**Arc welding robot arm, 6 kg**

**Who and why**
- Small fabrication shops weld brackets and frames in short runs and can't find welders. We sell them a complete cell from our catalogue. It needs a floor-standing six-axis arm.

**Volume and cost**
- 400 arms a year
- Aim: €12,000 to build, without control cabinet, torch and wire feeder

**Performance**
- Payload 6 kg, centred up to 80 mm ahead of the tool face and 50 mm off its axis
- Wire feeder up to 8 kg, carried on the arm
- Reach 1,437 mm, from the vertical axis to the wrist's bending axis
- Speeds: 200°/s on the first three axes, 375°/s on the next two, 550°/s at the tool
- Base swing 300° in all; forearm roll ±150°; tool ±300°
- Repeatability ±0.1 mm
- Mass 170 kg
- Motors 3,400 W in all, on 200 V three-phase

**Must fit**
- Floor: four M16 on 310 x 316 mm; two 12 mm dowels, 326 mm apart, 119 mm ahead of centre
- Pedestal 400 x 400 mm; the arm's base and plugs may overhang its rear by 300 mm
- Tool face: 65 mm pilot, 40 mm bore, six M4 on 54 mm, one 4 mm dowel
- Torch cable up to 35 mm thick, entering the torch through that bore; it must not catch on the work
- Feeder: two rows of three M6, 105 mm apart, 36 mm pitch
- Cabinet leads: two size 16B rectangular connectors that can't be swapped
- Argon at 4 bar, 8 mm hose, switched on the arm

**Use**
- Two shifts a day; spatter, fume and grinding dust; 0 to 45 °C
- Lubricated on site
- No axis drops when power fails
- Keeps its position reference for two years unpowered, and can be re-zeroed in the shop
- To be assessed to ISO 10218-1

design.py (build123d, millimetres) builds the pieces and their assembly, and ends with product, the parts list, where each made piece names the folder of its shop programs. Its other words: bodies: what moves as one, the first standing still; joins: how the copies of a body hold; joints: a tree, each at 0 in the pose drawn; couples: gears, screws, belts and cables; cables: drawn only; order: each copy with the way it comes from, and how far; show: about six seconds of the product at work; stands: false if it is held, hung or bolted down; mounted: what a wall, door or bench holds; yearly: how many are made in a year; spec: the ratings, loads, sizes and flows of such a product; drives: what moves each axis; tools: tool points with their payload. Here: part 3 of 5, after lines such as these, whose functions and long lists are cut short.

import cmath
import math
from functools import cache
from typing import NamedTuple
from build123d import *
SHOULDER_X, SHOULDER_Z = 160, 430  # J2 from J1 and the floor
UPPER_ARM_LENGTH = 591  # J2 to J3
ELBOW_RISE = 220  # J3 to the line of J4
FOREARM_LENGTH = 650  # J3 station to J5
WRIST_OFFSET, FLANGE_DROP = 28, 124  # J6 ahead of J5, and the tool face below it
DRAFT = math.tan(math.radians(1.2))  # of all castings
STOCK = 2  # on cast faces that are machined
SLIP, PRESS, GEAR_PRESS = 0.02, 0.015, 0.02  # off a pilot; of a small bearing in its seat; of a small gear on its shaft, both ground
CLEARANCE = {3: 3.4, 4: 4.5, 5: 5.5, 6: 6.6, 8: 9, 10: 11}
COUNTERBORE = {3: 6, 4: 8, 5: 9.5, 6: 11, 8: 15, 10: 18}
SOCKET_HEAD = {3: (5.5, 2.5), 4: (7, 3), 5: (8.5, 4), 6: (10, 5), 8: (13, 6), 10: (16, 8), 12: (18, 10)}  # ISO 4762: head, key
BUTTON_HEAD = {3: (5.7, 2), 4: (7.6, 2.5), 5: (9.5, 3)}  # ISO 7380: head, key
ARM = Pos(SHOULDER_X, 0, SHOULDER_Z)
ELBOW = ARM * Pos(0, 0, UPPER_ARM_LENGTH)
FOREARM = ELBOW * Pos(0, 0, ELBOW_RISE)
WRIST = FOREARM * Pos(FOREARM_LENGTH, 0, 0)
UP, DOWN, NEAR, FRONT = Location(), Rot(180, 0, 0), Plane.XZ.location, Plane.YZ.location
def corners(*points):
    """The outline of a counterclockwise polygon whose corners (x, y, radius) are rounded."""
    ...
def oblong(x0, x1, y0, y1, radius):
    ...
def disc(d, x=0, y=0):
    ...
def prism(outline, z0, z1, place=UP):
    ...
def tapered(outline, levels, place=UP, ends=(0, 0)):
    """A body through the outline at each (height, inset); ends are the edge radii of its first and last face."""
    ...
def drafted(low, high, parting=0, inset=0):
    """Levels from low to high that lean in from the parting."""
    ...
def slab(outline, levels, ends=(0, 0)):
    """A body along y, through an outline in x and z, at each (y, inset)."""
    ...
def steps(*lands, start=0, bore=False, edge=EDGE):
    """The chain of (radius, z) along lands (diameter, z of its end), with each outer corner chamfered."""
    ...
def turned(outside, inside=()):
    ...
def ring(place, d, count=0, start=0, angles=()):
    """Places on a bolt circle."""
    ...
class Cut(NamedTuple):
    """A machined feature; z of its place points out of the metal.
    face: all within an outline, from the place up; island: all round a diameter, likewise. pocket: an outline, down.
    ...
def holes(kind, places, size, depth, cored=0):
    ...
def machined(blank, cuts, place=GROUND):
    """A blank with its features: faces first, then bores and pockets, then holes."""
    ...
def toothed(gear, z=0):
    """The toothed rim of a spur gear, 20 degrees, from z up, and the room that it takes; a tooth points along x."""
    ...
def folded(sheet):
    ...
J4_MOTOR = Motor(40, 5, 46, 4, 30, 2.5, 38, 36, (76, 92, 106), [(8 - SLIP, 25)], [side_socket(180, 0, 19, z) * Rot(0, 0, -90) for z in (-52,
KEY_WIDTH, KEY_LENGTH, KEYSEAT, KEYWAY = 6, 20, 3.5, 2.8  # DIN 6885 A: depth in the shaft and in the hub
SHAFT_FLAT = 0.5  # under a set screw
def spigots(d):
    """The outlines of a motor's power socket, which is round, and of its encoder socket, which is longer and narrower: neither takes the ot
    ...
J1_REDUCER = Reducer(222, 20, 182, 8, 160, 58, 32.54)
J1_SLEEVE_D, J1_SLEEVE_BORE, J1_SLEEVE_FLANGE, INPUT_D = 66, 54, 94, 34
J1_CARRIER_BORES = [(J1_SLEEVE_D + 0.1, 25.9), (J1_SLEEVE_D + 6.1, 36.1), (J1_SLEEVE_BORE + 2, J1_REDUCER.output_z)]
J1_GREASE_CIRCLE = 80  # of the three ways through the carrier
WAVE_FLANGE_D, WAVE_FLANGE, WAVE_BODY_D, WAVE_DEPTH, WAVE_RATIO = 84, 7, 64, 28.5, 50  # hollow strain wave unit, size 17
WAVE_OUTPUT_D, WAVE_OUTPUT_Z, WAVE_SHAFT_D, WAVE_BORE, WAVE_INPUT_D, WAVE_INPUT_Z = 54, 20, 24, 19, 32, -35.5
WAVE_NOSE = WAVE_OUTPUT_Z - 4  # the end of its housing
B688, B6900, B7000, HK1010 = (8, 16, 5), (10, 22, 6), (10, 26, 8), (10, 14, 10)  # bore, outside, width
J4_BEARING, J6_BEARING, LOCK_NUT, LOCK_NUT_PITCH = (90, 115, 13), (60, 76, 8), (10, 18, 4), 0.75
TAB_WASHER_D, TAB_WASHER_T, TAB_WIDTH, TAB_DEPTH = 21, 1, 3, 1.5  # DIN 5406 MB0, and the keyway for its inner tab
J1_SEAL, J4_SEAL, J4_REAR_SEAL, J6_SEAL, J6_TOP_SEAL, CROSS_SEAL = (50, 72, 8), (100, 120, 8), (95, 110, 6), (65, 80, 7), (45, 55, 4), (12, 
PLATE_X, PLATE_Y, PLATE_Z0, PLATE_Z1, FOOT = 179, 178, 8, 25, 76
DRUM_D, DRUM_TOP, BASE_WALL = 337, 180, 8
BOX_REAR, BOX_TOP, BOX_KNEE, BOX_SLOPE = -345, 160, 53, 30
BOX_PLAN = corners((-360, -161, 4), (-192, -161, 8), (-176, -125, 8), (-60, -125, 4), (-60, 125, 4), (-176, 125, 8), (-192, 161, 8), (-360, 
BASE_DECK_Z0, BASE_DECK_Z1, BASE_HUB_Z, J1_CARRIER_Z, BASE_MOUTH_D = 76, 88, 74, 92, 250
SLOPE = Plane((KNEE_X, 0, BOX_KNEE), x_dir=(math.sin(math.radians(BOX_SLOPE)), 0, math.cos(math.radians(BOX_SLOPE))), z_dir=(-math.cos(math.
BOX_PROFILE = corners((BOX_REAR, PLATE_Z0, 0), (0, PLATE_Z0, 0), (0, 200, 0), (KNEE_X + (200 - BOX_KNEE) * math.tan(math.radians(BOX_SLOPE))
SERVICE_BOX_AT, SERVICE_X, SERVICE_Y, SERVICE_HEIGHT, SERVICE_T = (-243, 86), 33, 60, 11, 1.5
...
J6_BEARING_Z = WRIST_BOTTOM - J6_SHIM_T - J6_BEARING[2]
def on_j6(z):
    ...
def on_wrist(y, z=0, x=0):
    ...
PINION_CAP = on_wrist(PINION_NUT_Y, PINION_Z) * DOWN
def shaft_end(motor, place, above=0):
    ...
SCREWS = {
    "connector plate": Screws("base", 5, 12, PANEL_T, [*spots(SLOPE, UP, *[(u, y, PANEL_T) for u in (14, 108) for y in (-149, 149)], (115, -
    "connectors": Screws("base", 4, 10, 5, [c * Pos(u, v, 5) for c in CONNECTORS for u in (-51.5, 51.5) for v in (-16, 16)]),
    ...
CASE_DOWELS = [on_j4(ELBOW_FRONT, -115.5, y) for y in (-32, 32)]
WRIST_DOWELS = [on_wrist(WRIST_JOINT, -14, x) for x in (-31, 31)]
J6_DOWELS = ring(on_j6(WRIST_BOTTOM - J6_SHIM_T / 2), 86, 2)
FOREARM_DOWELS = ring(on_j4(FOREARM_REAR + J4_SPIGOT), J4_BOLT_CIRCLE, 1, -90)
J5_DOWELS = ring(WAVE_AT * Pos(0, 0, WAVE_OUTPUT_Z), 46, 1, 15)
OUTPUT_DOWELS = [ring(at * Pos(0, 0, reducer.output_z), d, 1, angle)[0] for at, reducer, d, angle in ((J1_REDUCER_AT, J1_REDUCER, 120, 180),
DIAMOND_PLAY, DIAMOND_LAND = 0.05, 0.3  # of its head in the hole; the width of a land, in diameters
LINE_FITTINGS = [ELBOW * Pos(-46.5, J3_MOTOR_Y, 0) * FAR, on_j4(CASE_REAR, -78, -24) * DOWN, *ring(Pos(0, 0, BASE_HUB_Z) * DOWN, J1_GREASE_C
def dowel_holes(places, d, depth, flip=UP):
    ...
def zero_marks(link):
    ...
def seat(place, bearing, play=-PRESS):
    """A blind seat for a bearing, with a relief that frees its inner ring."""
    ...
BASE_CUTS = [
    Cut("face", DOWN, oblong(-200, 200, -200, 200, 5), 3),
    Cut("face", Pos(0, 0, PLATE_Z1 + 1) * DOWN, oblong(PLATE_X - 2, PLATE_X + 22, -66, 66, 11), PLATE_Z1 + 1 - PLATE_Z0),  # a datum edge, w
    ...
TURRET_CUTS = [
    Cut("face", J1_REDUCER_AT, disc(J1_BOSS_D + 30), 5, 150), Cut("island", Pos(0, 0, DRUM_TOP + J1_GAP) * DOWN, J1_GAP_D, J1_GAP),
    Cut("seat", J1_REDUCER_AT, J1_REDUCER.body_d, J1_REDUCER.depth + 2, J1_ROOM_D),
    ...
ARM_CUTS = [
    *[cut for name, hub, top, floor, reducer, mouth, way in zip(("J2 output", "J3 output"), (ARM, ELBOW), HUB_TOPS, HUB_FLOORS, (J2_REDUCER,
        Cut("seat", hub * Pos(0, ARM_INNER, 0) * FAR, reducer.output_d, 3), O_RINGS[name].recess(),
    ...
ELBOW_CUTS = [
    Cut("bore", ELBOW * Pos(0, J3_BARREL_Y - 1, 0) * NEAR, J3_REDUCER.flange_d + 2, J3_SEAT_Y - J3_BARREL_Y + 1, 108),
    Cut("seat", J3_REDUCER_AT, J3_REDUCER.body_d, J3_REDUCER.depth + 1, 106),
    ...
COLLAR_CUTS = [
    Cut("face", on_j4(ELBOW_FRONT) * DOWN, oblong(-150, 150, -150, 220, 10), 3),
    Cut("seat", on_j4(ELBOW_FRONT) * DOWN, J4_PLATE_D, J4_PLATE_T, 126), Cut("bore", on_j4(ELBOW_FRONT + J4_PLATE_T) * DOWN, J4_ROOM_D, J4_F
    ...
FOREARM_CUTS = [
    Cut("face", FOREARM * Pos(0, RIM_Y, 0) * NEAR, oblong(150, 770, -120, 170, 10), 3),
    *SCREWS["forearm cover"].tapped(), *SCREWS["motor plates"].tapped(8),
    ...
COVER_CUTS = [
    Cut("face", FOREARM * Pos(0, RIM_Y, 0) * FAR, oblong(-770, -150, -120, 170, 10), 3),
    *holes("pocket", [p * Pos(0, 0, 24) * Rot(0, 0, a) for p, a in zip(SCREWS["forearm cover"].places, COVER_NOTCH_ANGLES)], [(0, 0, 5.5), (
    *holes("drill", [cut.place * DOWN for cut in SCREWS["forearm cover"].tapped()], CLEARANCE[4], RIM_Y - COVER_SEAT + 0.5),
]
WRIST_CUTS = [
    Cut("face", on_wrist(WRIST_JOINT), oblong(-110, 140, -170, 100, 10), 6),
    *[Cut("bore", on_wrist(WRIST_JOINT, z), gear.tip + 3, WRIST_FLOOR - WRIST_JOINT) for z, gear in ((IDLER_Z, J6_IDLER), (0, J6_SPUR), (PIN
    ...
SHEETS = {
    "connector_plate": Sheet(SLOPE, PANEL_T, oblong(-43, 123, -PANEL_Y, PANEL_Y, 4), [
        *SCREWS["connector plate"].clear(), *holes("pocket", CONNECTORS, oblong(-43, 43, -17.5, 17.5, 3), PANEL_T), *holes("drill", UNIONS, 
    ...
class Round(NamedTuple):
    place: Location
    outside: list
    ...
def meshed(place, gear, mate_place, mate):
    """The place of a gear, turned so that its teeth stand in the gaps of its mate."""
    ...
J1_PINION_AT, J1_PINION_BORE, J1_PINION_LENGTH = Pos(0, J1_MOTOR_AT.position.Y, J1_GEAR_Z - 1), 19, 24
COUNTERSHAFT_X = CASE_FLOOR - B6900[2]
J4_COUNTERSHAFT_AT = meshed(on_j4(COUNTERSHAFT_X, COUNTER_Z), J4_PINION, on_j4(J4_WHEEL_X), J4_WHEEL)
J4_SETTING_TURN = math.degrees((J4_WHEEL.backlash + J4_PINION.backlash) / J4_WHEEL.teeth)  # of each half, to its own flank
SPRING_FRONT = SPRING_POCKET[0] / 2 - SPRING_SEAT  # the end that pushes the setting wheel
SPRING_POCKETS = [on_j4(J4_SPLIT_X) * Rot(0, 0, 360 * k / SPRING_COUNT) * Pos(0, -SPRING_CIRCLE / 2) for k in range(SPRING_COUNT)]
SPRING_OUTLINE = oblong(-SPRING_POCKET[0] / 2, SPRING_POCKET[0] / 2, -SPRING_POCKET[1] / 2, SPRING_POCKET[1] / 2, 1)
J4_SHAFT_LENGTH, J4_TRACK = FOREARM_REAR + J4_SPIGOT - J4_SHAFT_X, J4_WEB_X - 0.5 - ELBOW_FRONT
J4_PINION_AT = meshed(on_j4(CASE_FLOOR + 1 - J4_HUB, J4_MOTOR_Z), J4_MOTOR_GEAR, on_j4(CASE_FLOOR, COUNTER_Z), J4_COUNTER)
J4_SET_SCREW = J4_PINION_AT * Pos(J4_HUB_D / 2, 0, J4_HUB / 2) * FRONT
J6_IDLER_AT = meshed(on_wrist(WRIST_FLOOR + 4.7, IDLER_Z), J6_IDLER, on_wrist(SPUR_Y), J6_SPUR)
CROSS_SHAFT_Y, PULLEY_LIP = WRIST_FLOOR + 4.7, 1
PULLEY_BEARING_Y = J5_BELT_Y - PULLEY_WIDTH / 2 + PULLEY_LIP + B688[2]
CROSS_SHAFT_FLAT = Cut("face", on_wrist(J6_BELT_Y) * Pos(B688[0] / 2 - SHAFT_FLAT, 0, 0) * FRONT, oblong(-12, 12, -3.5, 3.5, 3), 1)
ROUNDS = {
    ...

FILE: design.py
    "centre_gear": Round(Pos(0, 0, J1_GEAR_Z), steps((J1_WHEEL.tip, J1_WHEEL.width), edge=0), steps((J1_SLEEVE_D, J1_WHEEL.width), bore=True), SCREWS["J1 centre gear"].clear(7), J1_WHEEL),
    "j1_pinion": Round(meshed(J1_PINION_AT, J1_PINION, Pos(0, 0, J1_GEAR_Z), J1_WHEEL), steps((J1_PINION.tip, J1_PINION.width), (32, J1_PINION_LENGTH), edge=0), steps((J1_PINION_BORE, J1_PINION_LENGTH), bore=True), [], J1_PINION),
    "stop_pin": Round(STOP_PIN, steps((STOP_PIN_D - SLIP, DRUM_TOP - STOP_FLOOR_Z), edge=1)),
    "j4_shaft": Round(on_j4(J4_SHAFT_X), steps((J4_BEARING[0], J4_RING_X - J4_SHAFT_X), (J4_SEAL[0], FOREARM_REAR - J4_RELIEF - J4_SHAFT_X), (J4_SPIGOT_D - SLIP, J4_SHAFT_LENGTH)), steps((J4_BORE, J4_SHAFT_LENGTH), bore=True),
                      [*SCREWS["J4 wheel"].tapped(), *SCREWS["forearm"].clear(down=J4_SHAFT_X - J4_WEB_X), *dowel_holes(FOREARM_DOWELS, 4, 6)]),

    "j4_wheel": Round(on_j4(J4_WHEEL_X) * Rot(0, 0, -J4_SETTING_TURN), steps((J4_WHEEL.tip, J4_WHEEL.width), (J4_SPLIT_D - 0.4, J4_SPLIT_X - J4_WHEEL_X), (J4_NOSE_D - J4_RUNNING, J4_SHIM_X - J4_WHEEL_X), edge=0.3),
                      steps((J4_REAR_SEAL[1], J4_WEB_X - J4_WHEEL_X), (J4_BORE, J4_SHAFT_X - J4_WHEEL_X), (J4_BEARING[0] + SLIP, J4_SHIM_X - J4_WHEEL_X), bore=True, edge=0.3),
                      [*SCREWS["J4 wheel"].clear(), *SCREWS["forearm"].clear(through=J4_SHAFT_X - J4_WEB_X),
                       *holes("pocket", [place * Pos(2 * SPRING_FRONT - SPRING_FITTED, 0) for place in SPRING_POCKETS], SPRING_OUTLINE, SPRING_POCKET[2])], J4_WHEEL),
    "j4_setting_wheel": Round(on_j4(J4_SETTING_X) * Rot(0, 0, J4_SETTING_TURN), steps((J4_WHEEL.tip, J4_WHEEL.width), (J4_LANDS[1] - 0.6, J4_SHIM_X - J4_FLOAT - J4_SETTING_X), edge=0.3),
                              steps((J4_SPLIT_D, J4_SPLIT_X + J4_FLOAT - J4_SETTING_X), (J4_NOSE_D, J4_SHIM_X - J4_FLOAT - J4_SETTING_X), bore=True, edge=0.3),
                              holes("pocket", [place * Pos(0, 0, J4_FLOAT) * DOWN for place in SPRING_POCKETS], SPRING_OUTLINE, SPRING_POCKET[2]), J4_WHEEL),
    # Its spigot is the track of the rear seal. The notches within it pass the forearm's screws and their key, and the one in its rim the countershaft, under the gear case.
    "j4_rear_plate": Round(on_j4(ELBOW_FRONT), steps((J4_PLATE_D - 2 * SLIP, J4_PLATE_T), (J4_REAR_SEAL[0], J4_TRACK)), steps((LINER_D + 0.2, 2), (90, J4_TRACK), bore=True), [
        *holes("pocket", [on_j4(ELBOW_FRONT) * DOWN * Rot(0, 0, 72 * k - 90) for k in range(5)], [(J4_BOLT_CIRCLE / 2 - 7, 0, COUNTERBORE[6] / 2), (J4_BOLT_CIRCLE / 2, 0, COUNTERBORE[6] / 2)], 2.5),
        Cut("pocket", on_j4(ELBOW_FRONT, COUNTER_Z) * DOWN, [(0, 0, 9), (0, 12, 9)], J4_PLATE_T + 0.5)]),
    "loom_liner": Round(on_j4(CASE_REAR), [(LINER_FLANGE_D / 2, -LINER_FLANGE), (LINER_FLANGE_D / 2, 0), (LINER_D / 2, 0), (LINER_D / 2, LINER_LENGTH - 0.3), (LINER_D / 2 - 0.3, LINER_LENGTH)],
                        [(LINER_BORE / 2 + LINER_FLANGE + 0.5, -LINER_FLANGE), (LINER_BORE / 2, -LINER_FLANGE, LINER_FLANGE), (LINER_BORE / 2, LINER_LENGTH - 4, 20), (LINER_BORE / 2 + 0.7, LINER_LENGTH)], SCREWS["liner"].clear()),
    "j4_ring": Round(on_j4(J4_RING_X), steps((J4_BEARING[1] - SLIP, COLLAR_FRONT - J4_RING_X), (COLLAR_D - 3, J4_RING_FRONT - J4_RING_X)), steps((J4_LANDS[1], 4), (J4_SEAL[1], J4_RING_FRONT - J4_RING_X), bore=True),
                     [*SCREWS["J4 ring"].clear(6), *SCREWS["collar"].clear(6, through=5)]),
    "countershaft": Round(J4_COUNTERSHAFT_AT, steps((B6900[0], B6900[2]), (B6900[0] + GEAR_PRESS, J4_PINION_X - COUNTERSHAFT_X), (J4_PINION.tip, J4_PINION_X + J4_PINION.width - COUNTERSHAFT_X),
                                                    (HK1010[0], J4_FLOOR_X + HK1010[2] - COUNTERSHAFT_X), edge=0.3), [], [], J4_PINION, J4_PINION_X - COUNTERSHAFT_X),
    "counter_gear": Round(on_j4(CASE_FLOOR, COUNTER_Z), steps((13.5, 2), (J4_COUNTER.tip, 2 + J4_COUNTER.width), (16, 14), edge=0), steps((B6900[0], 14), bore=True, edge=0.4), [], J4_COUNTER, 2),
    "j4_pinion": Round(J4_PINION_AT, steps((J4_HUB_D, J4_HUB), (J4_MOTOR_GEAR.tip, J4_HUB + J4_MOTOR_GEAR.width), edge=0), steps((J4_PINION_BORE, J4_HUB + J4_MOTOR_GEAR.width), bore=True, edge=0.3),
                       [Cut("tap", J4_SET_SCREW, 3, 3, 3)], J4_MOTOR_GEAR, J4_HUB),
    "rear_guide": Round(on_j4(J4_REAR - 6), steps((J4_REAR_D - 1, 6), (J4_REAR_BORE - 0.1, 10)), steps((TORCH_BORE, 2.5), (TORCH_TUBE_D + 0.4, 10), bore=True, edge=1), SCREWS["rear guide"].clear()),
    "cross_shaft": Round(on_wrist(CROSS_SHAFT_Y), steps((B688[0], 4.7), (10.4, 5.7), (J6_SPUR.tip, 11.7), (CROSS_SEAL[0], 18.7), (10.5, CROSS_SHAFT_Y - PULLEY_BEARING_Y - 0.3),
                                                        (B688[0] - SLIP, CROSS_SHAFT_Y - J6_BELT_Y + PULLEY_WIDTH / 2), edge=0.3), [], [CROSS_SHAFT_FLAT], J6_SPUR, 5.7),
    "idler": Round(J6_IDLER_AT, steps((B688[0], 4.7), (10.4, 5.7), (J6_IDLER.tip, 11.7), (10.4, 12.7), (B688[0], 17.4), edge=0.3), [], [], J6_IDLER, 5.7),
    "j6_spur": Round(meshed(on_wrist(SPUR_Y, PINION_Z), J6_SPUR, J6_IDLER_AT, J6_IDLER), steps((J6_SPUR.tip, J6_SPUR.width), (10.6, SPUR_HUB), edge=0), steps((B688[0], SPUR_HUB), bore=True, edge=0.3), [], J6_SPUR),
    # The tool face: pilot 65 h7, bore 40, six M4 on 54 and a 4 mm dowel hole
    "tool_flange": Round(on_j6(-FLANGE_DROP), steps((J6_SEAL[0], FLANGE_DROP + J6_BEARING_Z), (J6_BEARING[0], FLANGE_DROP + J6_RING_TOP), (J6_TOP_SEAL[0], FLANGE_DROP + WRIST_TOP + 1)), steps((FLANGE_BORE, FLANGE_DROP + WRIST_TOP + 1), bore=True),
                         [*SCREWS["ring gear"].clear(3.5), *holes("tap", ring(on_j6(-FLANGE_DROP) * DOWN, FLANGE_BOLT_CIRCLE, 6), 4, 8), Cut("ream", ring(on_j6(-FLANGE_DROP) * DOWN, FLANGE_BOLT_CIRCLE, 1, FLANGE_DOWEL_ANGLE)[0], 4, 6)]),
    "j6_ring": Round(on_j6(J6_RING_Z), steps((WRIST_D, J6_RING_TOP - J6_RING_Z)), steps((J6_SEAL[1], J6_SEAL[2]), (72, J6_BEARING_Z - J6_RING_Z), (J6_BEARING[1], J6_RING_TOP - J6_RING_Z), bore=True),
                     [*SCREWS["J6 ring"].clear(through=17), *dowel_holes([p * Pos(0, 0, -1) for p in J6_DOWELS], 3, 5.5), *zero_marks("J6 ring")]),
}


# ---------------------------------------------------------------- milled pieces: an outline from z = 0 up, and its features
class Milled(NamedTuple):
    place: Location
    outline: list
    height: float
    cuts: list


MILLED = {
    "stop_block": Milled(STOP_BLOCK, corners(*STOP_SIDE, *[(-x, y, radius) for x, y, radius in STOP_SIDE[::-1]]), STOP_HEIGHT, [
        Cut("face", STOP_BLOCK * Pos(0, 0, STOP_SUNK + STOP_CLEAR) * DOWN, oblong(-34, 34, -26, -STOP_FOOT_Y - 4, 11), STOP_SUNK + STOP_CLEAR + 1), *SCREWS["stop block"].clear(STOP_HEIGHT - SCREWS["stop block"].grip)]),
    "pinion_cap": Milled(PINION_CAP, oblong(-PINION_CAP_SIZE[0], PINION_CAP_SIZE[0], -PINION_CAP_SIZE[1], PINION_CAP_SIZE[1], 5.5), PINION_CAP_SIZE[2], [
        Cut("bore", PINION_CAP * DOWN, TAB_WASHER_D + 1, PINION_END + 1 - PINION_NUT_Y), *SCREWS["pinion cap"].clear(4)]),
    "gear_case": Milled(on_j4(CASE_REAR), GEAR_CASE, ELBOW_FRONT - CASE_REAR, [
        Cut("bore", on_j4(ELBOW_FRONT), LINER_D + 0.4, ELBOW_FRONT - CASE_REAR + 0.5, LINER_D - 8), *SCREWS["liner"].tapped(),
        Cut("bore", on_j4(ELBOW_FRONT, COUNTER_Z), 69, ELBOW_FRONT - CASE_FLOOR), Cut("bore", on_j4(ELBOW_FRONT, J4_MOTOR_Z), 20, ELBOW_FRONT - CASE_REAR + 0.5), *seat(on_j4(CASE_FLOOR, COUNTER_Z), B6900),
        *dowel_holes(CASE_DOWELS, 4, 6.5), Cut("seat", J4_MOTOR_AT * DOWN, J4_MOTOR.pilot, 3, 20), *SCREWS["gear case"].clear(), *SCREWS["J4 motor"].tapped(),
        Cut("tap", LINE_FITTINGS[1], 6, CASE_FLOOR - CASE_REAR, CASE_FLOOR - CASE_REAR), *SCREWS["gear case clip"].tapped(CASE_FLOOR - CASE_REAR)]),
    "wrist_plate": Milled(on_wrist(WRIST_JOINT), WRIST_SIDE, WRIST_JOINT - WRIST_CAP_Y, [
        Cut("island", on_wrist(PLATE_OUTER, PINION_Z), WRIST_CAP_D, PLATE_OUTER - WRIST_CAP_Y), Cut("seat", on_wrist(PLATE_OUTER), WAVE_OUTPUT_D, PLATE_SEAT), Cut("bore", on_wrist(PLATE_OUTER + PLATE_SEAT), WAVE_SHAFT_D + 2, 1.5),
        *SCREWS["wrist low"].clear(), *dowel_holes(J5_DOWELS, 3, WRIST_JOINT - PLATE_OUTER - PLATE_SEAT + 0.5, DOWN), *zero_marks("wrist"),
        Cut("bore", on_wrist(WRIST_JOINT) * DOWN, 17, 10), Cut("seat", on_wrist(WRIST_JOINT) * DOWN, *CROSS_SEAL[1:]), *seat(on_wrist(WRIST_JOINT, IDLER_Z) * DOWN, B688, SLIP), *seat(on_wrist(WRIST_JOINT, PINION_Z) * DOWN, B688, SLIP),
        *SCREWS["J5 output"].clear(4, through=5), *SCREWS["wrist high"].tapped(WRIST_JOINT - PLATE_OUTER), *dowel_holes(WRIST_DOWELS, 4, 6, DOWN), Cut("seat", on_wrist(WRIST_CAP_Y, PINION_Z), END_CAP_D, 3)]),
    "terminal_block": Milled(on_j4(CHIN_FRONT, TERMINAL_BLOCK_Z), oblong(-54, 54, -10, 10, 2), BRACKET_X - CHIN_FRONT, SCREWS["bracket top"].clear(down=BRACKET_T)),
    "cable_guide": Milled(GUIDE, corners((-13, -25, 3), (13, -25, 3), (13, 22, 7), (-11, 22, 12), (-13, 2, 6), (-31, -2, 3), (-31, -12, 3), (-13, -12, 6)), 10,
                          [*SCREWS["guide"].clear(4), Cut("drill", GUIDE * Pos(7, 3, 10), 5, 10.5)]),
}


# ================================================================ castings: the outer form, the room that the cores leave, then the machining
def post(d, z0, z1, x=0, y=0, parting=0):
    return tapered(disc(d, x, y), drafted(z0, z1, parting))


def boss(d, x, z, y0, y1, parting=0, ends=(0, 0)):
    return slab(disc(d, x, z), drafted(y0, y1, parting), ends)


def barrel(d, x, z, y0, y1):
    return prism(disc(d, x, z), -y1, -y0, NEAR)


def along_y(outline, y0, y1):
    return prism(outline, -y1, -y0, NEAR)


def block(x0, x1, y0, y1, z0, z1):
    return Pos(x0, y0, z0) * Solid.make_box(x1 - x0, y1 - y0, z1 - z0)


def blend(z, radius=5):
    """The fillet round the base's drum, where it rises from a deck at z."""
    drum = DRUM_D / 2 - DRAFT * (z - PLATE_Z0)
    return turned([(drum + radius + 1, z - 0.3), (drum - 0.1, z - 0.1, radius), (drum - 0.4, z + radius + 1)], [(drum - 3, z - 0.3), (drum - 3, z + radius + 1)])


@cache
def base_form():
    with BuildPart() as form:
        add(tapered(oblong(-PLATE_X, PLATE_X, -PLATE_Y, PLATE_Y, 14), drafted(PLATE_Z0, PLATE_Z1, PLATE_Z0), ends=(0, 2)))
        for x in (-PLATE_X, PLATE_X - FOOT):
            for y in (-PLATE_Y, PLATE_Y - FOOT):
                add(tapered(oblong(x, x + FOOT, y, y + FOOT, 14), drafted(-STOCK, PLATE_Z0, PLATE_Z0)))
        add(post(DRUM_D, PLATE_Z0, DRUM_TOP + STOCK, parting=PLATE_Z0))
        add(tapered(BOX_PLAN, drafted(PLATE_Z0, BOX_TOP, PLATE_Z0), ends=(0, 3)) & along_y(BOX_PROFILE, -200, 200))
        add([blend(PLATE_Z1), blend(BOX_TOP) & prism(BOX_PLAN, 0, DRUM_TOP) & block(-200, 0, -118, 118, 0, DRUM_TOP)])
        for place in SCREWS["service box"].places:
            add(post(14, BOX_TOP - 1, BOX_TOP + SERVICE_HEIGHT, place.position.X, place.position.Y))
        add(tapered(disc(DRUM_D - 2 * BASE_WALL - 12), [(BASE_DECK_Z1, 0), (DRUM_TOP + STOCK + 1, -2)], ends=(5, 0)), mode=Mode.SUBTRACT)
        add(post(176, BASE_DECK_Z1 - 1, J1_CARRIER_Z + 3 + STOCK))
    return form.part


@cache
def base_room():
    with BuildPart() as room:
        add(tapered(BOX_PLAN, drafted(PLATE_Z0 + BASE_WALL, BOX_TOP - BASE_WALL, inset=BASE_WALL)) & Pos(18, 0, 0) * along_y(BOX_PROFILE, -200, 200))
        add(prism(disc(DRUM_D - 7), BASE_DECK_Z0, DRUM_TOP), mode=Mode.SUBTRACT)
        add(tapered(disc(DRUM_D - 2 * BASE_WALL - 3), [(PLATE_Z1 - 2, 0), (BASE_DECK_Z0, 1)], ends=(4, 4)))
        add(prism(disc(156), BASE_HUB_Z - STOCK, BASE_DECK_Z1), mode=Mode.SUBTRACT)
        add(prism([(-STOP_CIRCLE / 2, 0, STOP_BOSS_D / 2), (-DRUM_D / 2, 0, STOP_BOSS_D / 2)], STOP_FLOOR_Z - 8, BOX_TOP), mode=Mode.SUBTRACT)
        add(prism(disc(BASE_MOUTH_D), 0, PLATE_Z1 + 5))
        add(prism(disc(46), BASE_HUB_Z - 10, J1_CARRIER_Z + 10))
        add(prism(oblong(16, 106, -138, 138, 10), -24, 4, SLOPE))
    return room.part


def make_base():
    return machined(base_form() - base_room(), BASE_CUTS)


@cache
def turret_form():
    rim_r = DISC_D / 2
    with BuildPart() as form:
        add(turned([(rim_r, 170), (rim_r, DISC_GROOVE_Z - 1.5), (rim_r - 1.5, DISC_GROOVE_Z), (rim_r, DISC_GROOVE_Z + 1.5), (rim_r, 210)]) & slab(oblong(-220, 220, DISC_Z0, DISC_Z1, 0), drafted(-200, 200)))
        add(prism(disc(J1_BOSS_D), 140, 190) & slab(oblong(-140, 140, J1_SEAT_Z - 4, 195, 0), drafted(-130, 130)))
        add(prism(disc(REAR_ROOM_D), 195, 280) & slab(oblong(-220, DECK_FRONT + 2, 190, DECK_Z + 6, 0), drafted(DUCT_NEAR + 1, DUCT_FAR)))
        add(prism(disc(REAR_ROOM_D + 9), 205, 235) & slab(oblong(-163, -108, 210, 228, 6), drafted(-165, -60)))
        add(slab(DUCT, [(DUCT_NEAR, 0), (0, DRAFT * DUCT_NEAR), (DUCT_FAR - 1, DRAFT * (DUCT_NEAR + DUCT_FAR - 1))]))
        add(prism(disc(REAR_ROOM_D - 2), 190, 212) & slab(oblong(-96, DUCT_FRONT + 4, 192, 210, 2), drafted(DUCT_NEAR + 0.5, DUCT_FAR - 2)))
        add(slab(oblong(-32, 32, J1_SEAT_Z + 3, 192, 8), drafted(60, 123), (0, 3)))  # round the pinion
        add(slab(DECK_RISE, [(-150, 1), (-44, -11), (0, -12), (29, -11)]))
        add(slab(oblong(-68, 70, 196, J1_MOTOR_Z + STOCK + 4, 4), drafted(0, 160)))
        add(slab(TOWER, drafted(-45, 4), (3, 0)))
        add(slab(HUMP, drafted(-44, 31)))
        add(slab(oblong(170, STOP_CIRCLE / 2 + 13, DISC_Z0 + 0.4, 216, 3), drafted(-22, 22), (0, 2)))  # round the stop screw
        add(slab(NECK, drafted(-46, 3)))
        for outline, near in zip(NECK_STEPS, (-54, -63)):
            add(slab(outline, [(near, 4), (near + 8, 0.6), (0, -0.4)]))
        add(slab(BUTTRESS, drafted(-1, 75), (0, 4)))
        add(slab(STRUT, drafted(STRUT_NEAR, -48), (2, 0)))
        add(slab(oblong(-45, 20, 255, 322, 4), drafted(-50, -40)))
        add(slab(WALL_RIB, [(-62, 4), (-44, 0)]))
        add(slab(WALL_LUG, drafted(-57, -48.5)))
        add(slab(FAR_RIB, drafted(157, 183), (0, 2)))
        add(boss(J2_BARREL_D, SHOULDER_X, SHOULDER_Z, J2_SEAT_Y - STOCK, 4))
        add(slab(oblong(SHOULDER_X - 68, SHOULDER_X + 68, SHOULDER_Z - 68, SHOULDER_Z + 68, 30), drafted(1, J2_MOTOR_Y + STOCK)))
        add(prism(MOTOR_WELL, J1_MOTOR_Z - 2, 400), mode=Mode.SUBTRACT)
        add(prism(oblong(-51, 51, -51, 51, 12), -4, STOCK, J1_MOTOR_AT * DOWN))
    return form.part


@cache
def turret_room():
    with BuildPart() as room:
        add(prism(disc(REAR_ROOM_D - 32), TURRET_FLOOR, DECK_Z + 10) & prism(oblong(-220, DECK_FRONT - 17, DUCT_NEAR + 18, DUCT_FAR - 17, 8), 0, 400))
        add(slab(DUCT, [(DUCT_NEAR + 15, 10), (21, 8)]))
        add(slab(DUCT, [(DUCT_NEAR - 4, 19), (DUCT_NEAR + 17, 19)]))
        add(slab(TOWER, [(-38, 7), (-4, 7)]))
        add(slab(HUMP, [(-36, 9), (22, 9)]))
        add(slab(NECK, [(-36.5, 12), (-5.5, 12)]) - block(0, 300, -100, 100, 100, 216))
        add(slab(BUTTRESS, [(-8, 10), (66, 10)]) - block(0, 300, -100, 100, 100, 217))
        add(prism(TURRET_WINDOW, -62, 6, TURRET_ENTRY))
        add([barrel(170, SHOULDER_X, SHOULDER_Z, -80, 80), barrel(J2_BARREL_D, SHOULDER_X, SHOULDER_Z, -80, -38.5)], mode=Mode.SUBTRACT)
        add([prism(disc(J1_ROOM_D + 18), 100, J1_CEILING), block(-69, 69, 20, 160, 100, 240)], mode=Mode.SUBTRACT)
        add([block(-46, 6, -152, -100, 254, 300), block(122, 160, -147.5, -86, 236, 262)], mode=Mode.SUBTRACT)  # behind the buffers
        add(prism(disc(J1_ROOM_D), J1_SEAT_Z - 10, J1_ROOM_TOP - STOCK))
        add(prism(disc(54), J1_ROOM_TOP - 10, J1_CEILING + 12))
        add([prism(disc(52, 0, J1_MOTOR_AT.position.Y), J1_SEAT_Z + 9, 210), prism(disc(88, 0, J1_MOTOR_AT.position.Y), 203, J1_MOTOR_Z + 6)])
    return room.part


@cache
def shoulder_room():  # round the J2 reducer
    return J2_REDUCER_AT * turned([(52, J2_SEAT_Y - 12), (52, J2_SEAT_Y - J2_ROOM_Y), (77, J2_SEAT_Y - J2_ROOM_Y), (77, 6)])


def make_turret():
    return machined(turret_form() - turret_room() - shoulder_room(), TURRET_CUTS)


@cache
def upper_arm_form():
    with BuildPart() as form:
        add(slab(ARM_OUTLINE, [(ARM_OUTER, ARM_SLOPE), (ARM_PARTING - 6, 0.2), (ARM_PARTING, 0), (ARM_INNER + STOCK, 0.3)], (6, 0)))
        for z, flange_d, hub_d in ((0, SHOULDER_FLANGE_D, SHOULDER_HUB_D), (UPPER_ARM_LENGTH, ELBOW_FLANGE_D, ELBOW_HUB_D)):
            add(boss(flange_d, 0, z, -114, ARM_INNER + STOCK, ARM_PARTING, (2, 0)))
            add(slab(disc(hub_d + 2, 0, z), [(ARM_OUTER - 1, -9), (ARM_FLOOR + 0.5, 0)]), mode=Mode.SUBTRACT)
        add(slab(bow_band(ARM_PANEL_HALF + 2, RAMP_LOW + 50, RAMP_HIGH + 58, 6), [(ARM_OUTER - 1, -2), (ARM_FLOOR, 0)]), mode=Mode.SUBTRACT)
        add(slab(disc(112, *on_bow(BOW_HIGH, 0, RAMP_HIGH + 24)), [(ARM_OUTER - 1, -6), (ARM_FLOOR, 0)]), mode=Mode.SUBTRACT)  # the rails run out below the elbow's hub
        for z, hub_d in ((0, SHOULDER_HUB_D), (UPPER_ARM_LENGTH, ELBOW_HUB_D)):
            add(slab(disc(hub_d, 0, z), [(HUB_TOP - STOCK, 1.5), (-112, -10)]))
        hub_blend = slab(disc(SHOULDER_HUB_D + 44), [(CAP_TOP + 2, 17), (ARM_FLOOR + 0.4, 0)]) - slab(disc(SHOULDER_HUB_D + 5), [(CAP_TOP, -0.5), (ARM_FLOOR + 1, 0)])
        add(hub_blend & slab(bow_band(ARM_PANEL_HALF + 5, RAMP_LOW + 80, 5, 4), drafted(CAP_TOP, ARM_FLOOR + 1, ARM_PARTING)))
        for ramp, angle, length, way in zip(RAMPS, (BOW_LOW, BOW_HIGH), (RAMP_LOW, RAMP_HIGH), (-1, 1)):
            pad = corners(*[(*on_bow(angle, way * side * (ARM_PANEL_HALF - 1), way * along), 5) for side, along in ((1, 5), (-1, 5), (-1, length - 3), (1, length - 3))])
            add(slab(pad, drafted(-165, -130, ARM_PARTING)).split(Plane(ARM.inverse() * ramp), Keep.BOTTOM))
        add(boss(38, *on_bow(BOW_HIGH, 0, RAMP_HIGH - 11), -147, -130, ARM_PARTING).split(Plane(ARM.inverse() * RAMPS[1]), Keep.BOTTOM))  # under the upper saddle
        for z, mouth in ((0, SHOULDER_MOUTH_D), (UPPER_ARM_LENGTH, ELBOW_MOUTH_D)):
            add(slab(disc(mouth - 5, 0, z), [(HUB_TOP - 3, 0), (HUB_FLOOR - STOCK, 1)], (0, 3)), mode=Mode.SUBTRACT)
    return form.part


@cache
def upper_arm_room():
    with BuildPart() as room:
        add(slab(ARM_OUTLINE, [(ARM_FLOOR + ARM_WALL, 20), (ARM_PARTING - 4, 10), (ARM_INNER - ARM_WALL, 10)]))
        add([barrel(SHOULDER_HUB_D + 26, 0, 0, -160, -90), barrel(ELBOW_HUB_D + 22, 0, UPPER_ARM_LENGTH, -160, -90)], mode=Mode.SUBTRACT)
        add(block(-27, 40, ARM_INNER - STOP_SUNK - STOP_SEAT_T, -90, UPPER_ARM_LENGTH - STOP_RADIUS + STOP_END_Y - 8, UPPER_ARM_LENGTH), mode=Mode.SUBTRACT)  # behind the stop block
        add(barrel(POST_D + 14, POST_X, POST_Z, -105, -90), mode=Mode.SUBTRACT)
        add([barrel(CORE_HOLE_D, *on_bow(angle), ARM_FLOOR - 4, ARM_FLOOR + 14) for angle in CORE_HOLES])
    return room.part


def make_upper_arm():
    return machined(upper_arm_form() - upper_arm_room(), ARM_CUTS, ARM)


J4_LINE = Pos(0, 0, ELBOW_RISE) * FRONT

@cache
def elbow_form():
    with BuildPart() as form:
        add(slab(ELBOW_BOX, drafted(ELBOW_NEAR, ELBOW_FAR), (2, 2)) - (block(FEEDER_PADS[0] + 11, 30, -120, 120, 50, 120) - prism(ELBOW_ROOF, -200, 200, FRONT)))
        add(boss(J3_BARREL_D, 0, 0, J3_BARREL_Y, ELBOW_FAR + STOCK))
        add(slab(ELBOW_NECK, NECK_LEVELS) - block(ELBOW_FRONT + STOCK, 200, -100, 100, 0, 300))
        add(J4_LINE * turned(J4_BARREL))
        add(slab(ELBOW_HUMP, drafted(-28, 72), (4, 0)))
        add(slab(ELBOW_FIN, drafted(57, FIN_FAR), (0, 2)))
        for x in FEEDER_PADS:
            add(slab(oblong(x - 10, x + 10, 84, FEEDER_PAD_Z + 3, 3), drafted(-54, 54)))
        add(slab(oblong(133, 149, ELBOW_RISE + 60, ELBOW_RISE + J4_PAD_Z + 3, 3), drafted(-24, 24)))
        add(slab(oblong(J4_REAR + 2, 116, ELBOW_RISE + 40, ELBOW_RISE + J4_RIB_Z, 3), drafted(-20, 20), (2, 2)))
        add([boss(30, 98, 175, -78, -20, ends=(2, 0)), boss(24, 97, 248, -60, 0, ends=(2, 0))])
        for place, d, stock in (*[(place, YELLOW_D + 3.5, STOCK) for place in YELLOW_PLUGS], (NIPPLES[0], 16, 0)):
            at = (ELBOW.inverse() * place).position
            add(boss(d, at.X, at.Z, at.Y - stock, 0))
        add(slab(disc(108), [(J3_BARREL_Y - 1, 0), (J3_ROOM_Y, 1.5)], (0, 3)), mode=Mode.SUBTRACT)
    return form.part


@cache
def elbow_room():
    inner = ELBOW_WALL + 1
    with BuildPart() as room:
        add(slab(ELBOW_BOX, [(ELBOW_NEAR + ELBOW_WALL, inner), (ELBOW_FAR - ELBOW_WALL, inner)]) & tapered(ELBOW_ROOF, [(ELBOW_REAR + 16, ELBOW_WALL), (40, ELBOW_WALL + 0.1)], FRONT))
        add(barrel(J3_BARREL_D - 20, 0, 0, J3_MOTOR_Y, ELBOW_FAR - 14))
        add(slab(ELBOW_NECK, [(NECK_LEVELS[0][0] + ELBOW_WALL, 24), (-57, inner + 1), (61, inner + 1), (77, 24)]) - block(ELBOW_FRONT - 18, 300, -200, 200, 0, 400) - block(60, 100, -200, 200, 176, 400) - block(54, 84, -200, 200, 155, 400))
        add(slab(ELBOW_HUMP, [(-22, inner), (64, inner)]))
        add(J4_LINE * turned([(42, J4_REAR - 6), (42, J4_REAR + 20), (47, J4_REAR + 24), (47, 112), (62, 136), (62, ELBOW_FRONT + 6)]))
        add([barrel(152, 0, 0, -100, J3_MOTOR_Y - 4), barrel(112, 0, 0, -100, J3_MOTOR_Y + STOCK)], mode=Mode.SUBTRACT)
        for place, d, end in (*[(place, YELLOW_D + 8, -52) for place in YELLOW_PLUGS], (NIPPLES[0], 26, -60)):
            at = (ELBOW.inverse() * place).position
            add(barrel(d, at.X, at.Z, -100, end), mode=Mode.SUBTRACT)
        add([prism(disc(BLOCK_BOSS_D), -60, STOCK, ELBOW.inverse() * place) - barrel(140, 0, 0, -100, 0) for place in BLOCK_BOSSES], mode=Mode.SUBTRACT)
        add([block(x - 9, x + 9, -54, 54, 82, 120) for x in FEEDER_PADS[1:]], mode=Mode.SUBTRACT)
        add([barrel(J3_WINDOW_D, 0, 0, 60, ELBOW_FAR + 6), barrel(64, 0, 0, J3_ROOM_Y - 4, J3_MOTOR_Y + 6)])
        add(block(101, 139, -44, 44, 180, 212))
        add(prism(oblong(-42, 42, -137, -30, 9), 120, ELBOW_FRONT + 6, J4_LINE))
        add(prism(oblong(-62, 62, -50, 58, 8), -20, 6, ELBOW.inverse() * REAR_COVER))
        add(prism(disc(42), -12, 4, ELBOW.inverse() * SQUARE_COVER))
    return room.part


def make_elbow():
    return machined(elbow_form() - elbow_room(), ELBOW_CUTS, ELBOW)


@cache
def collar_form():
    rear = ELBOW_FRONT - STOCK
    with BuildPart() as form:
        add(tapered(disc(COLLAR_D + 0.6), drafted(rear, COLLAR_FRONT + STOCK), FRONT))
        add(tapered(CHIN, drafted(rear, CHIN_FRONT), FRONT))
        add(tapered(disc(30, 0, COUNTER_Z - 2), drafted(rear, 183), FRONT, (0, 2)))
        add(tapered(oblong(-24, 24, 66, J4_PAD_Z + STOCK, 3), drafted(rear, 177), FRONT))
    return form.part


@cache
def collar_room():
    return FRONT * turned([(63, ELBOW_FRONT - 6), (63, J4_FLOOR_X - STOCK), (51, J4_FLOOR_X - STOCK), (51, J4_SHIM_X + STOCK), (54, J4_SHIM_X + STOCK), (54, COLLAR_FRONT + 6)])


def make_collar():
    return machined(collar_form() - collar_room(), COLLAR_CUTS, FOREARM)


@cache
def forearm_form():
    with BuildPart() as form:
        add(slab(rim(FOREARM_REAR - 3), drafted(RIM_Y - STOCK, -80, FOREARM_PARTING)))
        add(slab(BEAM, [(FOREARM_PARTING, 0.3), (BEAM_FAR, 1.1)], (0, 3)))
        add(slab(corners((540, -26, 3), (575, -32, 3), (575, 58, 3), (540, 64, 3)), [(-82, 0), (-72, 1), (BEAM_FAR - 1, 16)]))
        add(slab(ROOT, drafted(FOREARM_PARTING, ROOT_FAR, FOREARM_PARTING), (0, 4)))
        add(slab(oblong(232, 290, 80, ROOT_TOP + 3.5, 2), drafted(FOREARM_PARTING - 8, 28, FOREARM_PARTING)))
        add(tapered(FAR_COVER_OUTLINE, drafted(-FAR_PAD - 1, STOCK, -FAR_PAD - 1), FOREARM.inverse() * FAR_COVER))
        add(boss(2 * HUB_R - 0.8, FOREARM_LENGTH, 0, -82, HUB_FAR, FOREARM_PARTING, (0, 1)))
    return form.part


@cache
def forearm_room():
    web = RIM_Y + 8
    with BuildPart() as room:
        add(slab(ROOT, [(web + 10, FOREARM_WALL), (ROOT_FAR - FOREARM_WALL, FOREARM_WALL + 3)]) - block(0, FOREARM_REAR + 17, -200, 200, -200, 200) - block(ROOT_FRONT - 12, 400, BEAM_FAR - FOREARM_WALL - 1, 200, -200, 200))
        add(slab(BEAM, [(web + 10, FOREARM_WALL + 1), (BEAM_FAR - FOREARM_WALL, FOREARM_WALL + 1)]) - block(0, 330, -200, 200, -200, 200))
        add(slab(rim(FOREARM_REAR + 12), [(web, FOREARM_WALL + 0.5), (web + 11, FOREARM_WALL + 0.5)]) - block(548, 800, -200, 200, -200, 200))
        add([barrel(15, x, z, RIM_Y, web + 9) for x, z in COVER_SCREW_SPOTS], mode=Mode.SUBTRACT)
        for place in WRIST_MOTORS_AT:
            add(prism(oblong(-23, 23, -22.5, 22.5, 4), -16, 6, FOREARM.inverse() * place))
        add(prism(FAR_WINDOW, -FAR_PAD - FOREARM_WALL - 2, STOCK + 4, FOREARM.inverse() * FAR_COVER))
        for window in (oblong(244, 298, -38, 22, 12), [(396, 45, 24), (440, 37, 24)], [(494, 27, 20), (512, 24, 20)]):
            add(along_y(window, RIM_Y - 6, web + 12))
    return room.part


@cache
def forearm_hub_room():
    return barrel(58, FOREARM_LENGTH, 0, RIM_Y - 6, HUB_FAR + 4)


def make_forearm():
    return machined(forearm_form() - forearm_room() - forearm_hub_room(), FOREARM_CUTS, FOREARM)


@cache
def forearm_cover_form():
    with BuildPart() as form:
        add(slab(rim(FOREARM_REAR + 0.5), [(LOBE_TOP, 3.5), (RIM_Y - 3, 0.7), (RIM_Y + STOCK, 0.5)], (3, 0)))
        add(slab(COVER_BAND, [(COVER_TOP, 8), (LOBE_TOP + 4, 2.8)], (3, 0)))
        add(slab(COVER_GROOVE, [(COVER_TOP - 1, -1), (COVER_TOP + COVER_GROOVE_DEPTH, COVER_GROOVE_DEPTH)]), mode=Mode.SUBTRACT)
    return form.part


@cache
def forearm_cover_room():
    wall = COVER_WALL
    with BuildPart() as room:
        add(slab(rim(FOREARM_REAR + 0.5), [(LOBE_TOP + wall, 3.5 + wall), (RIM_Y + STOCK + 1, 0.7 + wall)]))
        add(slab(COVER_BAND, [(COVER_TOP + wall, 8 + wall), (LOBE_TOP + 6, 4 + wall)]))
        add(slab(COVER_GROOVE, [(COVER_TOP + wall - 1, -4), (COVER_TOP + wall + COVER_GROOVE_DEPTH, -1)]), mode=Mode.SUBTRACT)
        add([boss(19, x, z, COVER_TOP, RIM_Y + STOCK + 2, COVER_TOP) for x, z in COVER_SCREW_SPOTS], mode=Mode.SUBTRACT)
    return room.part


def make_forearm_cover():
    return machined(forearm_cover_form() - forearm_cover_room(), COVER_CUTS, FOREARM)


@cache
def wrist_form():
    with BuildPart() as form:
        add(prism(disc(WRIST_D, WRIST_OFFSET), -120, -40) & slab(oblong(-60, 120, WRIST_BOTTOM - 3, WRIST_TOP + 0.5, 0), drafted(-50, 50)))
        add(slab(WRIST_SIDE, drafted(WRIST_JOINT - STOCK, WRIST_FAR, inset=-0.4)))
        add(boss(14, 0, IDLER_Z / 2, WRIST_FAR - 1, WRIST_FAR + 1 + STOCK))  # for the grease plug
        add(slab(oblong(-PINION_CAP_SIZE[0] - 1, PINION_CAP_SIZE[0] + 1, PINION_Z - PINION_CAP_SIZE[1] - 1, PINION_Z + PINION_CAP_SIZE[1] + 1, 6), drafted(WRIST_FAR - 1, PINION_FACE + STOCK)))
    return form.part


@cache
def wrist_room():
    return prism(disc(47, WRIST_OFFSET), WRIST_BOTTOM - 8, WRIST_TOP + 4)


def make_wrist_housing():
    return machined(wrist_form() - wrist_room(), WRIST_CUTS, WRIST)


# ================================================================ sheet pieces
def make_connector_plate():
    return folded(SHEETS["connector_plate"])


def make_bottom_cover():
    return folded(SHEETS["bottom_cover"])


def make_service_box():
    return folded(SHEETS["service_box"])


def make_top_cover():
    return folded(SHEETS["top_cover"])


def make_side_cover():
    return folded(SHEETS["side_cover"])


def make_arm_panel():
    return folded(SHEETS["arm_panel"])


def make_j2_clamp_ring():
    return folded(SHEETS["j2_clamp_ring"])


def make_j3_clamp_ring():
    return folded(SHEETS["j3_clamp_ring"])


def make_square_cover():
    return folded(SHEETS["square_cover"])


def make_far_cover():
    return folded(SHEETS["far_cover"])


def make_rear_cover():
    return folded(SHEETS["rear_cover"])


def make_zero_tab():
    return folded(SHEETS["zero_tab"])


def make_front_bracket():
    return folded(SHEETS["front_bracket"])


def make_motor_plate():
    return folded(SHEETS["motor_plate"])


def make_j6_shim():
    return folded(SHEETS["j6_shim"])


def make_j4_inner_shim():
    return folded(SHEETS["j4_inner_shim"])


def make_j4_outer_shim():
    return folded(SHEETS["j4_outer_shim"])


def make_pinion_shim():
    return folded(SHEETS["pinion_shim"])


def make_j3_cover():
    return machined(turned(*J3_COVER_PROFILE), SCREWS["J3 cover"].clear(), J3_COVER_PLACE)


# ================================================================ turned pieces and gears
def lathe_work(piece, *slots):
    with BuildPart() as work:
        add(machined(turned(piece.outside, piece.inside), piece.cuts, piece.place))
        for slot in slots:
            add(slot, mode=Mode.SUBTRACT)
        if piece.groove:
            add(sleeve(2 * piece.groove[0], *piece.groove), mode=Mode.SUBTRACT)
        if piece.gear:
            rim, room = toothed(piece.gear, piece.gear_z)
            add(room, mode=Mode.SUBTRACT)
            add(rim)
    return work.part


def keyway(bore, z0, z1):
    return block(0, bore / 2 + KEYWAY, -KEY_WIDTH / 2, KEY_WIDTH / 2, z0, z1)


def make_shoulder_cap():
    return lathe_work(ROUNDS["shoulder_cap"])


def make_elbow_cap():
    return lathe_work(ROUNDS["elbow_cap"])


def make_cable_tube():
    return lathe_work(ROUNDS["cable_tube"])


def make_centre_gear():
    return lathe_work(ROUNDS["centre_gear"])


def make_j1_pinion():
    return lathe_work(ROUNDS["j1_pinion"], keyway(J1_PINION_BORE, 0, J1_PINION_LENGTH))


def make_j4_shaft():
    return lathe_work(ROUNDS["j4_shaft"])


def make_j4_wheel():
    return lathe_work(ROUNDS["j4_wheel"])


def make_j4_setting_wheel():
    return lathe_work(ROUNDS["j4_setting_wheel"])


def make_wheel_spring():
    with BuildPart() as spring:
        with BuildSketch():
            Circle(SPRING_D / 2)
            Circle(SPRING_D / 2 - SPRING_WIRE, mode=Mode.SUBTRACT)
        extrude(amount=SPRING_FITTED)
    return spring.part


def make_loom_liner():
    return lathe_work(ROUNDS["loom_liner"])


def make_j4_rear_plate():
    return lathe_work(ROUNDS["j4_rear_plate"])


def make_stop_pin():
    return lathe_work(ROUNDS["stop_pin"])


def make_j4_ring():
    return lathe_work(ROUNDS["j4_ring"])


def make_countershaft():
    return lathe_work(ROUNDS["countershaft"])


def make_counter_gear():
    return lathe_work(ROUNDS["counter_gear"])


def make_j4_pinion():
    return lathe_work(ROUNDS["j4_pinion"])


def make_rear_guide():
    return lathe_work(ROUNDS["rear_guide"])


def make_cross_shaft():
    return lathe_work(ROUNDS["cross_shaft"])


def make_idler():
    return lathe_work(ROUNDS["idler"])


def make_j6_spur():
    return lathe_work(ROUNDS["j6_spur"])


def make_tool_flange():
    return lathe_work(ROUNDS["tool_flange"])


def make_j6_ring():
    return lathe_work(ROUNDS["j6_ring"])


def make_torch_tube():
    with BuildPart() as tube:
        with BuildSketch():
            Circle(TORCH_TUBE_D / 2)
            Circle(TORCH_BORE / 2, mode=Mode.SUBTRACT)
        extrude(amount=TORCH_TUBE_X[1] - TORCH_TUBE_X[0])
    return tube.part


POST_CUTS = [*SCREWS["post"].tapped(), *SCREWS["holder"].tapped()]


def make_conduit_post():
    return machined(prism(disc(POST_D), 0, POST_LENGTH), POST_CUTS, POST)


# ================================================================ milled pieces and the board
def mill_work(piece):
    return machined(prism(piece.outline, 0, piece.height), piece.cuts, piece.place)


def make_stop_block():
    return mill_work(MILLED["stop_block"])


def make_pinion_cap():
    return mill_work(MILLED["pinion_cap"])


def make_gear_case():
    return mill_work(MILLED["gear_case"])


def make_wrist_plate():
    return mill_work(MILLED["wrist_plate"])


def make_terminal_block():
    return mill_work(MILLED["terminal_block"])


def make_cable_guide():
    return mill_work(MILLED["cable_guide"])


def make_battery_board():
    with BuildPart() as board:
        with BuildSketch():
            RectangleRounded(*BOARD_SIZE[:2], BOARD_CORNER)
            with GridLocations(2 * BOARD_HOLES[0], 2 * BOARD_HOLES[1], 2, 2):
                Circle(BOARD_HOLE_D / 2, mode=Mode.SUBTRACT)
        extrude(amount=BOARD_SIZE[2])
    return board.part


# ================================================================ bought parts, drawn by their outsides
def built(solids, less=()):
    with BuildPart() as part:
        add(list(solids))
        for hollow in less:
            add(hollow, mode=Mode.SUBTRACT)
    return part.part


def rod(d, z0, z1, place=UP):
    return prism(disc(d), z0, z1, place)


def sleeve(d, bore, z0, z1):
    return turned([(d / 2, z0), (d / 2, z1)], [(bore / 2, z0), (bore / 2, z1)])


def hexagon(flats, z0, z1, place=UP):
    return prism([(flats / math.sqrt(3) * math.cos(k * math.pi / 3), flats / math.sqrt(3) * math.sin(k * math.pi / 3), 0) for k in range(6)], z0, z1, place)


def square(side, radius):
    return oblong(-side / 2, side / 2, -side / 2, side / 2, radius)


@cache
def make_screw(head, size, length):
    d, key = {"Socket": SOCKET_HEAD, "Button": BUTTON_HEAD}[head][size]
    top = size if head == "Socket" else 0.55 * size
    crown = [(d / 2, top - 0.1 * size), (d / 2 - 0.1 * size, top)] if head == "Socket" else [(d / 2, 0.15 * top), (0.36 * d, top, 0.25 * d)]
    return built([turned([(0.39 * size, -length), (size / 2, 0.12 * size - length), (size / 2, 0), (d / 2, 0), *crown, (0, top)])], [hexagon(key, 0.45 * top, top + 1)])


@cache
def make_set_screw(size, length):
    return built([turned([(0.38 * size, -length), (size / 2, 0.12 * size - length), (size / 2, 0)])], [hexagon(size / 2, -0.39 * length, 1)])


@cache
def make_dowel(d, length):
    return built([turned(steps((d, length), edge=0.1 * d))])


@cache
def make_diamond_pin(d, length):
    """The round shank stands in its hole, from z = 0 up; the head below it is relieved on both sides of x."""
    half, land = length / 2, DIAMOND_LAND * d / 2
    lozenge = [(0.4 * d, 0, 0), (land, 0.48 * d, 0), (0, d, 0), (-land, 0.48 * d, 0)]
    head = turned(steps((d - DIAMOND_PLAY, 0), (d, 1), start=-half, edge=0.1 * d)) & prism([*lozenge, *[(-x, -y, 0) for x, y, _ in lozenge]], -half, 0)
    return built([head, turned(steps((d, half), edge=0.1 * d))])


def make_key():
    return built([prism([(0, way * (KEY_LENGTH - KEY_WIDTH) / 2, KEY_WIDTH / 2) for way in (-1, 1)], 0, KEY_WIDTH)])


def key_place(motor):
    d, end = motor.shaft[-1]
    return Pos((d + SLIP) / 2 - KEYSEAT, 0, end - 1.5 - KEY_LENGTH / 2) * FRONT


def make_washer():
    return built([sleeve(25, CLEARANCE[6], 0, 3)])


def motor_bolts(motor, z=0, way=UP):
    return ring(Pos(0, 0, z) * way, motor.bolt_circle, 4, 45)


def motor_barrel(motor, start, end):
    """A length of the motor's body, fluted for the screws."""
    return prism(square(motor.body, 0.16 * motor.body), -end, -start).cut(*[rod(COUNTERBORE[motor.bolt], -end, -start, p) for p in motor_bolts(motor)])


def motor_hollows(motor, start, end):
    return [rod(motor.shaft[0][0] + 0.1, 6 - motor.ends[2], 10), *[prism(spigot, -4, 1, p) for spigot, p in zip(spigots(motor.socket_d), motor.sockets) if start < -p.position.Z <= end]]


def make_stator(motor, tapped=False):
    flange = prism(square(motor.square, 0.08 * motor.square), -motor.flange, 0)
    bolts = [rod(motor.bolt if tapped else CLEARANCE[motor.bolt], -motor.flange, 0, p) for p in motor_bolts(motor)]
    room = rod(motor.body / 2 + 1, 8 - motor.ends[0], -motor.flange - 6)
    return built([flange, turned(steps((motor.pilot, motor.pilot_height), start=-1)), motor_barrel(motor, motor.flange, motor.ends[0])], [*bolts, room, *motor_hollows(motor, 0, motor.ends[0])])


def shaft_thread(motor):
    return [Cut("tap", shaft_end(motor, UP), 6, 16)]


def make_rotor(motor):
    shaft = turned(steps((motor.shaft[0][0], 9 - motor.ends[0]), (motor.body / 2, -motor.flange - 7), *motor.shaft, start=8 - motor.ends[2], edge=0.4))
    if motor.keyed:
        return machined(shaft - key_place(motor) * make_key(), shaft_thread(motor))
    d, end = motor.shaft[-1]
    return built([shaft], [block((d + SLIP) / 2 - SHAFT_FLAT, d, -d, d, 5, end)])


def make_brake(motor):
    return built([motor_barrel(motor, *motor.ends[:2])], motor_hollows(motor, *motor.ends[:2]))


def make_encoder(motor):
    can = tapered(square(motor.encoder, 0.44 * motor.encoder), [(-motor.ends[2], 0), (-motor.ends[1], 0)], ends=(0.18 * motor.encoder if motor.keyed else 1, 0))
    return built([can], motor_hollows(motor, *motor.ends[1:]))


@cache
def make_motor_plug(plug):
    """The lead leaves along x."""
    half = plug.half
    body = tapered(oblong(-half, 1.5 * half, -half, half, half / 3), [(0, 0), (plug.rise + plug.lead / 2 + half / 4, 0)], ends=(0, half / 4))
    return built([body, prism(plug.spigot, -4, 0)], [rod(plug.lead, half / 2, 2 * half, Pos(0, 0, plug.rise) * FRONT)])


def make_reducer_case(reducer, place, screws):
    nose, groove = reducer.output_z - 5, reducer.body_d - 4
    outside = steps((reducer.body_d, -5.7), (groove, -2.3), (reducer.body_d, 0), (reducer.flange_d, reducer.flange), (reducer.body_d, nose), start=-reducer.depth)
    inside = steps((reducer.output_d + 0.2, 2), (reducer.output_d - 10, 14), (reducer.output_d + 0.2, nose), start=-reducer.depth, bore=True)
    return machined(turned(outside, inside), screws.clear(), place)


def make_reducer_output(reducer, place, screws, bores, dowel, ways=()):
    outside = steps((reducer.output_d, 1.9), (reducer.output_d - 10.2, 14.1), (reducer.output_d, reducer.output_z), start=-reducer.depth)
    planet = (reducer.output_d - bores[0][0]) / 2 - 6
    planets = [rod(planet, -reducer.depth - 3, -reducer.depth, p) for p in ring(UP, bores[0][0] + planet + 1, 3)]
    return machined(built([turned(outside, steps(*bores, start=-reducer.depth, bore=True)), *planets], ways), [*screws.tapped(), *dowel_holes([dowel], 6, 8)], place)


def make_j1_carrier():
    ways = [rod(5, -J1_REDUCER.depth, J1_REDUCER.output_z, p) for p in ring(UP, J1_GREASE_CIRCLE, 3, 60)]
    return make_reducer_output(J1_REDUCER, J1_REDUCER_AT, SCREWS["J1 carrier"], J1_CARRIER_BORES, OUTPUT_DOWELS[0], ways)


def make_reducer_input(motor, start):
    """The input gear, keyed to the motor's shaft; in the motor's coordinates."""
    bore, end = motor.shaft[-1][0] + SLIP, motor.shaft[-1][1]
    return built([turned(steps((INPUT_D, end + 16), start=start), steps((bore, end), (CLEARANCE[6], end + 16), start=start, bore=True))], [keyway(bore, start, end)])


def make_j1_input():
    top = J1_SEAT_Z - J1_GEAR_Z
    blank = turned(steps((J1_SLEEVE_D - SLIP, top), (J1_SLEEVE_FLANGE, top + 12), (J1_SLEEVE_D, 26), (J1_SLEEVE_D + 6, 36), start=top - 6), steps((J1_SLEEVE_BORE, 36), start=top - 6, bore=True))
    return machined(blank, SCREWS["J1 centre gear"].tapped(12), J1_REDUCER_AT)


def make_wave_housing():
    outside = steps((WAVE_BODY_D, 0), (WAVE_FLANGE_D, WAVE_FLANGE), (WAVE_BODY_D, WAVE_NOSE), start=-WAVE_DEPTH)
    return machined(turned(outside, steps((WAVE_SHAFT_D + 0.2, 2), (WAVE_OUTPUT_D + 0.2, WAVE_NOSE), start=-WAVE_DEPTH, bore=True)), SCREWS["J5 case"].clear(), WAVE_AT)


def make_wave_output():
    return machined(turned(steps((WAVE_OUTPUT_D, WAVE_OUTPUT_Z), start=2.1), steps((WAVE_SHAFT_D + 0.2, WAVE_OUTPUT_Z), start=2.1, bore=True)), [*SCREWS["J5 output"].tapped(), *dowel_holes(J5_DOWELS, 3, 6)], WAVE_AT)


def make_wave_input():
    blank = turned(steps((WAVE_INPUT_D, -WAVE_DEPTH - 0.4), (WAVE_SHAFT_D, WAVE_OUTPUT_Z + 1), start=WAVE_INPUT_Z), steps((WAVE_BORE, WAVE_OUTPUT_Z + 1), start=WAVE_INPUT_Z, bore=True))
    return machined(blank, SCREWS["J5 pulley"].tapped(), WAVE_AT)


def make_hypoid_pinion():
    lands = [(B7000[0], PINION_BEARING_Y), (13, PINION_BEARING_Y - 3), (10.4, PINION_TEETH_Y[1]), (13, PINION_TEETH_Y[0]), (10.4, SPUR_Y), (B688[0] + GEAR_PRESS, SPUR_Y - SPUR_HUB), (B688[0], WRIST_JOINT - B688[2] + 0.3)]
    return built([turned(steps(*[(d, PINION_END - y) for d, y in lands], edge=0.3))], [block(-LOCK_NUT[0], TAB_DEPTH - LOCK_NUT[0] / 2, -TAB_WIDTH / 2, TAB_WIDTH / 2, 0, PINION_END - PINION_NUT_Y + 1)])
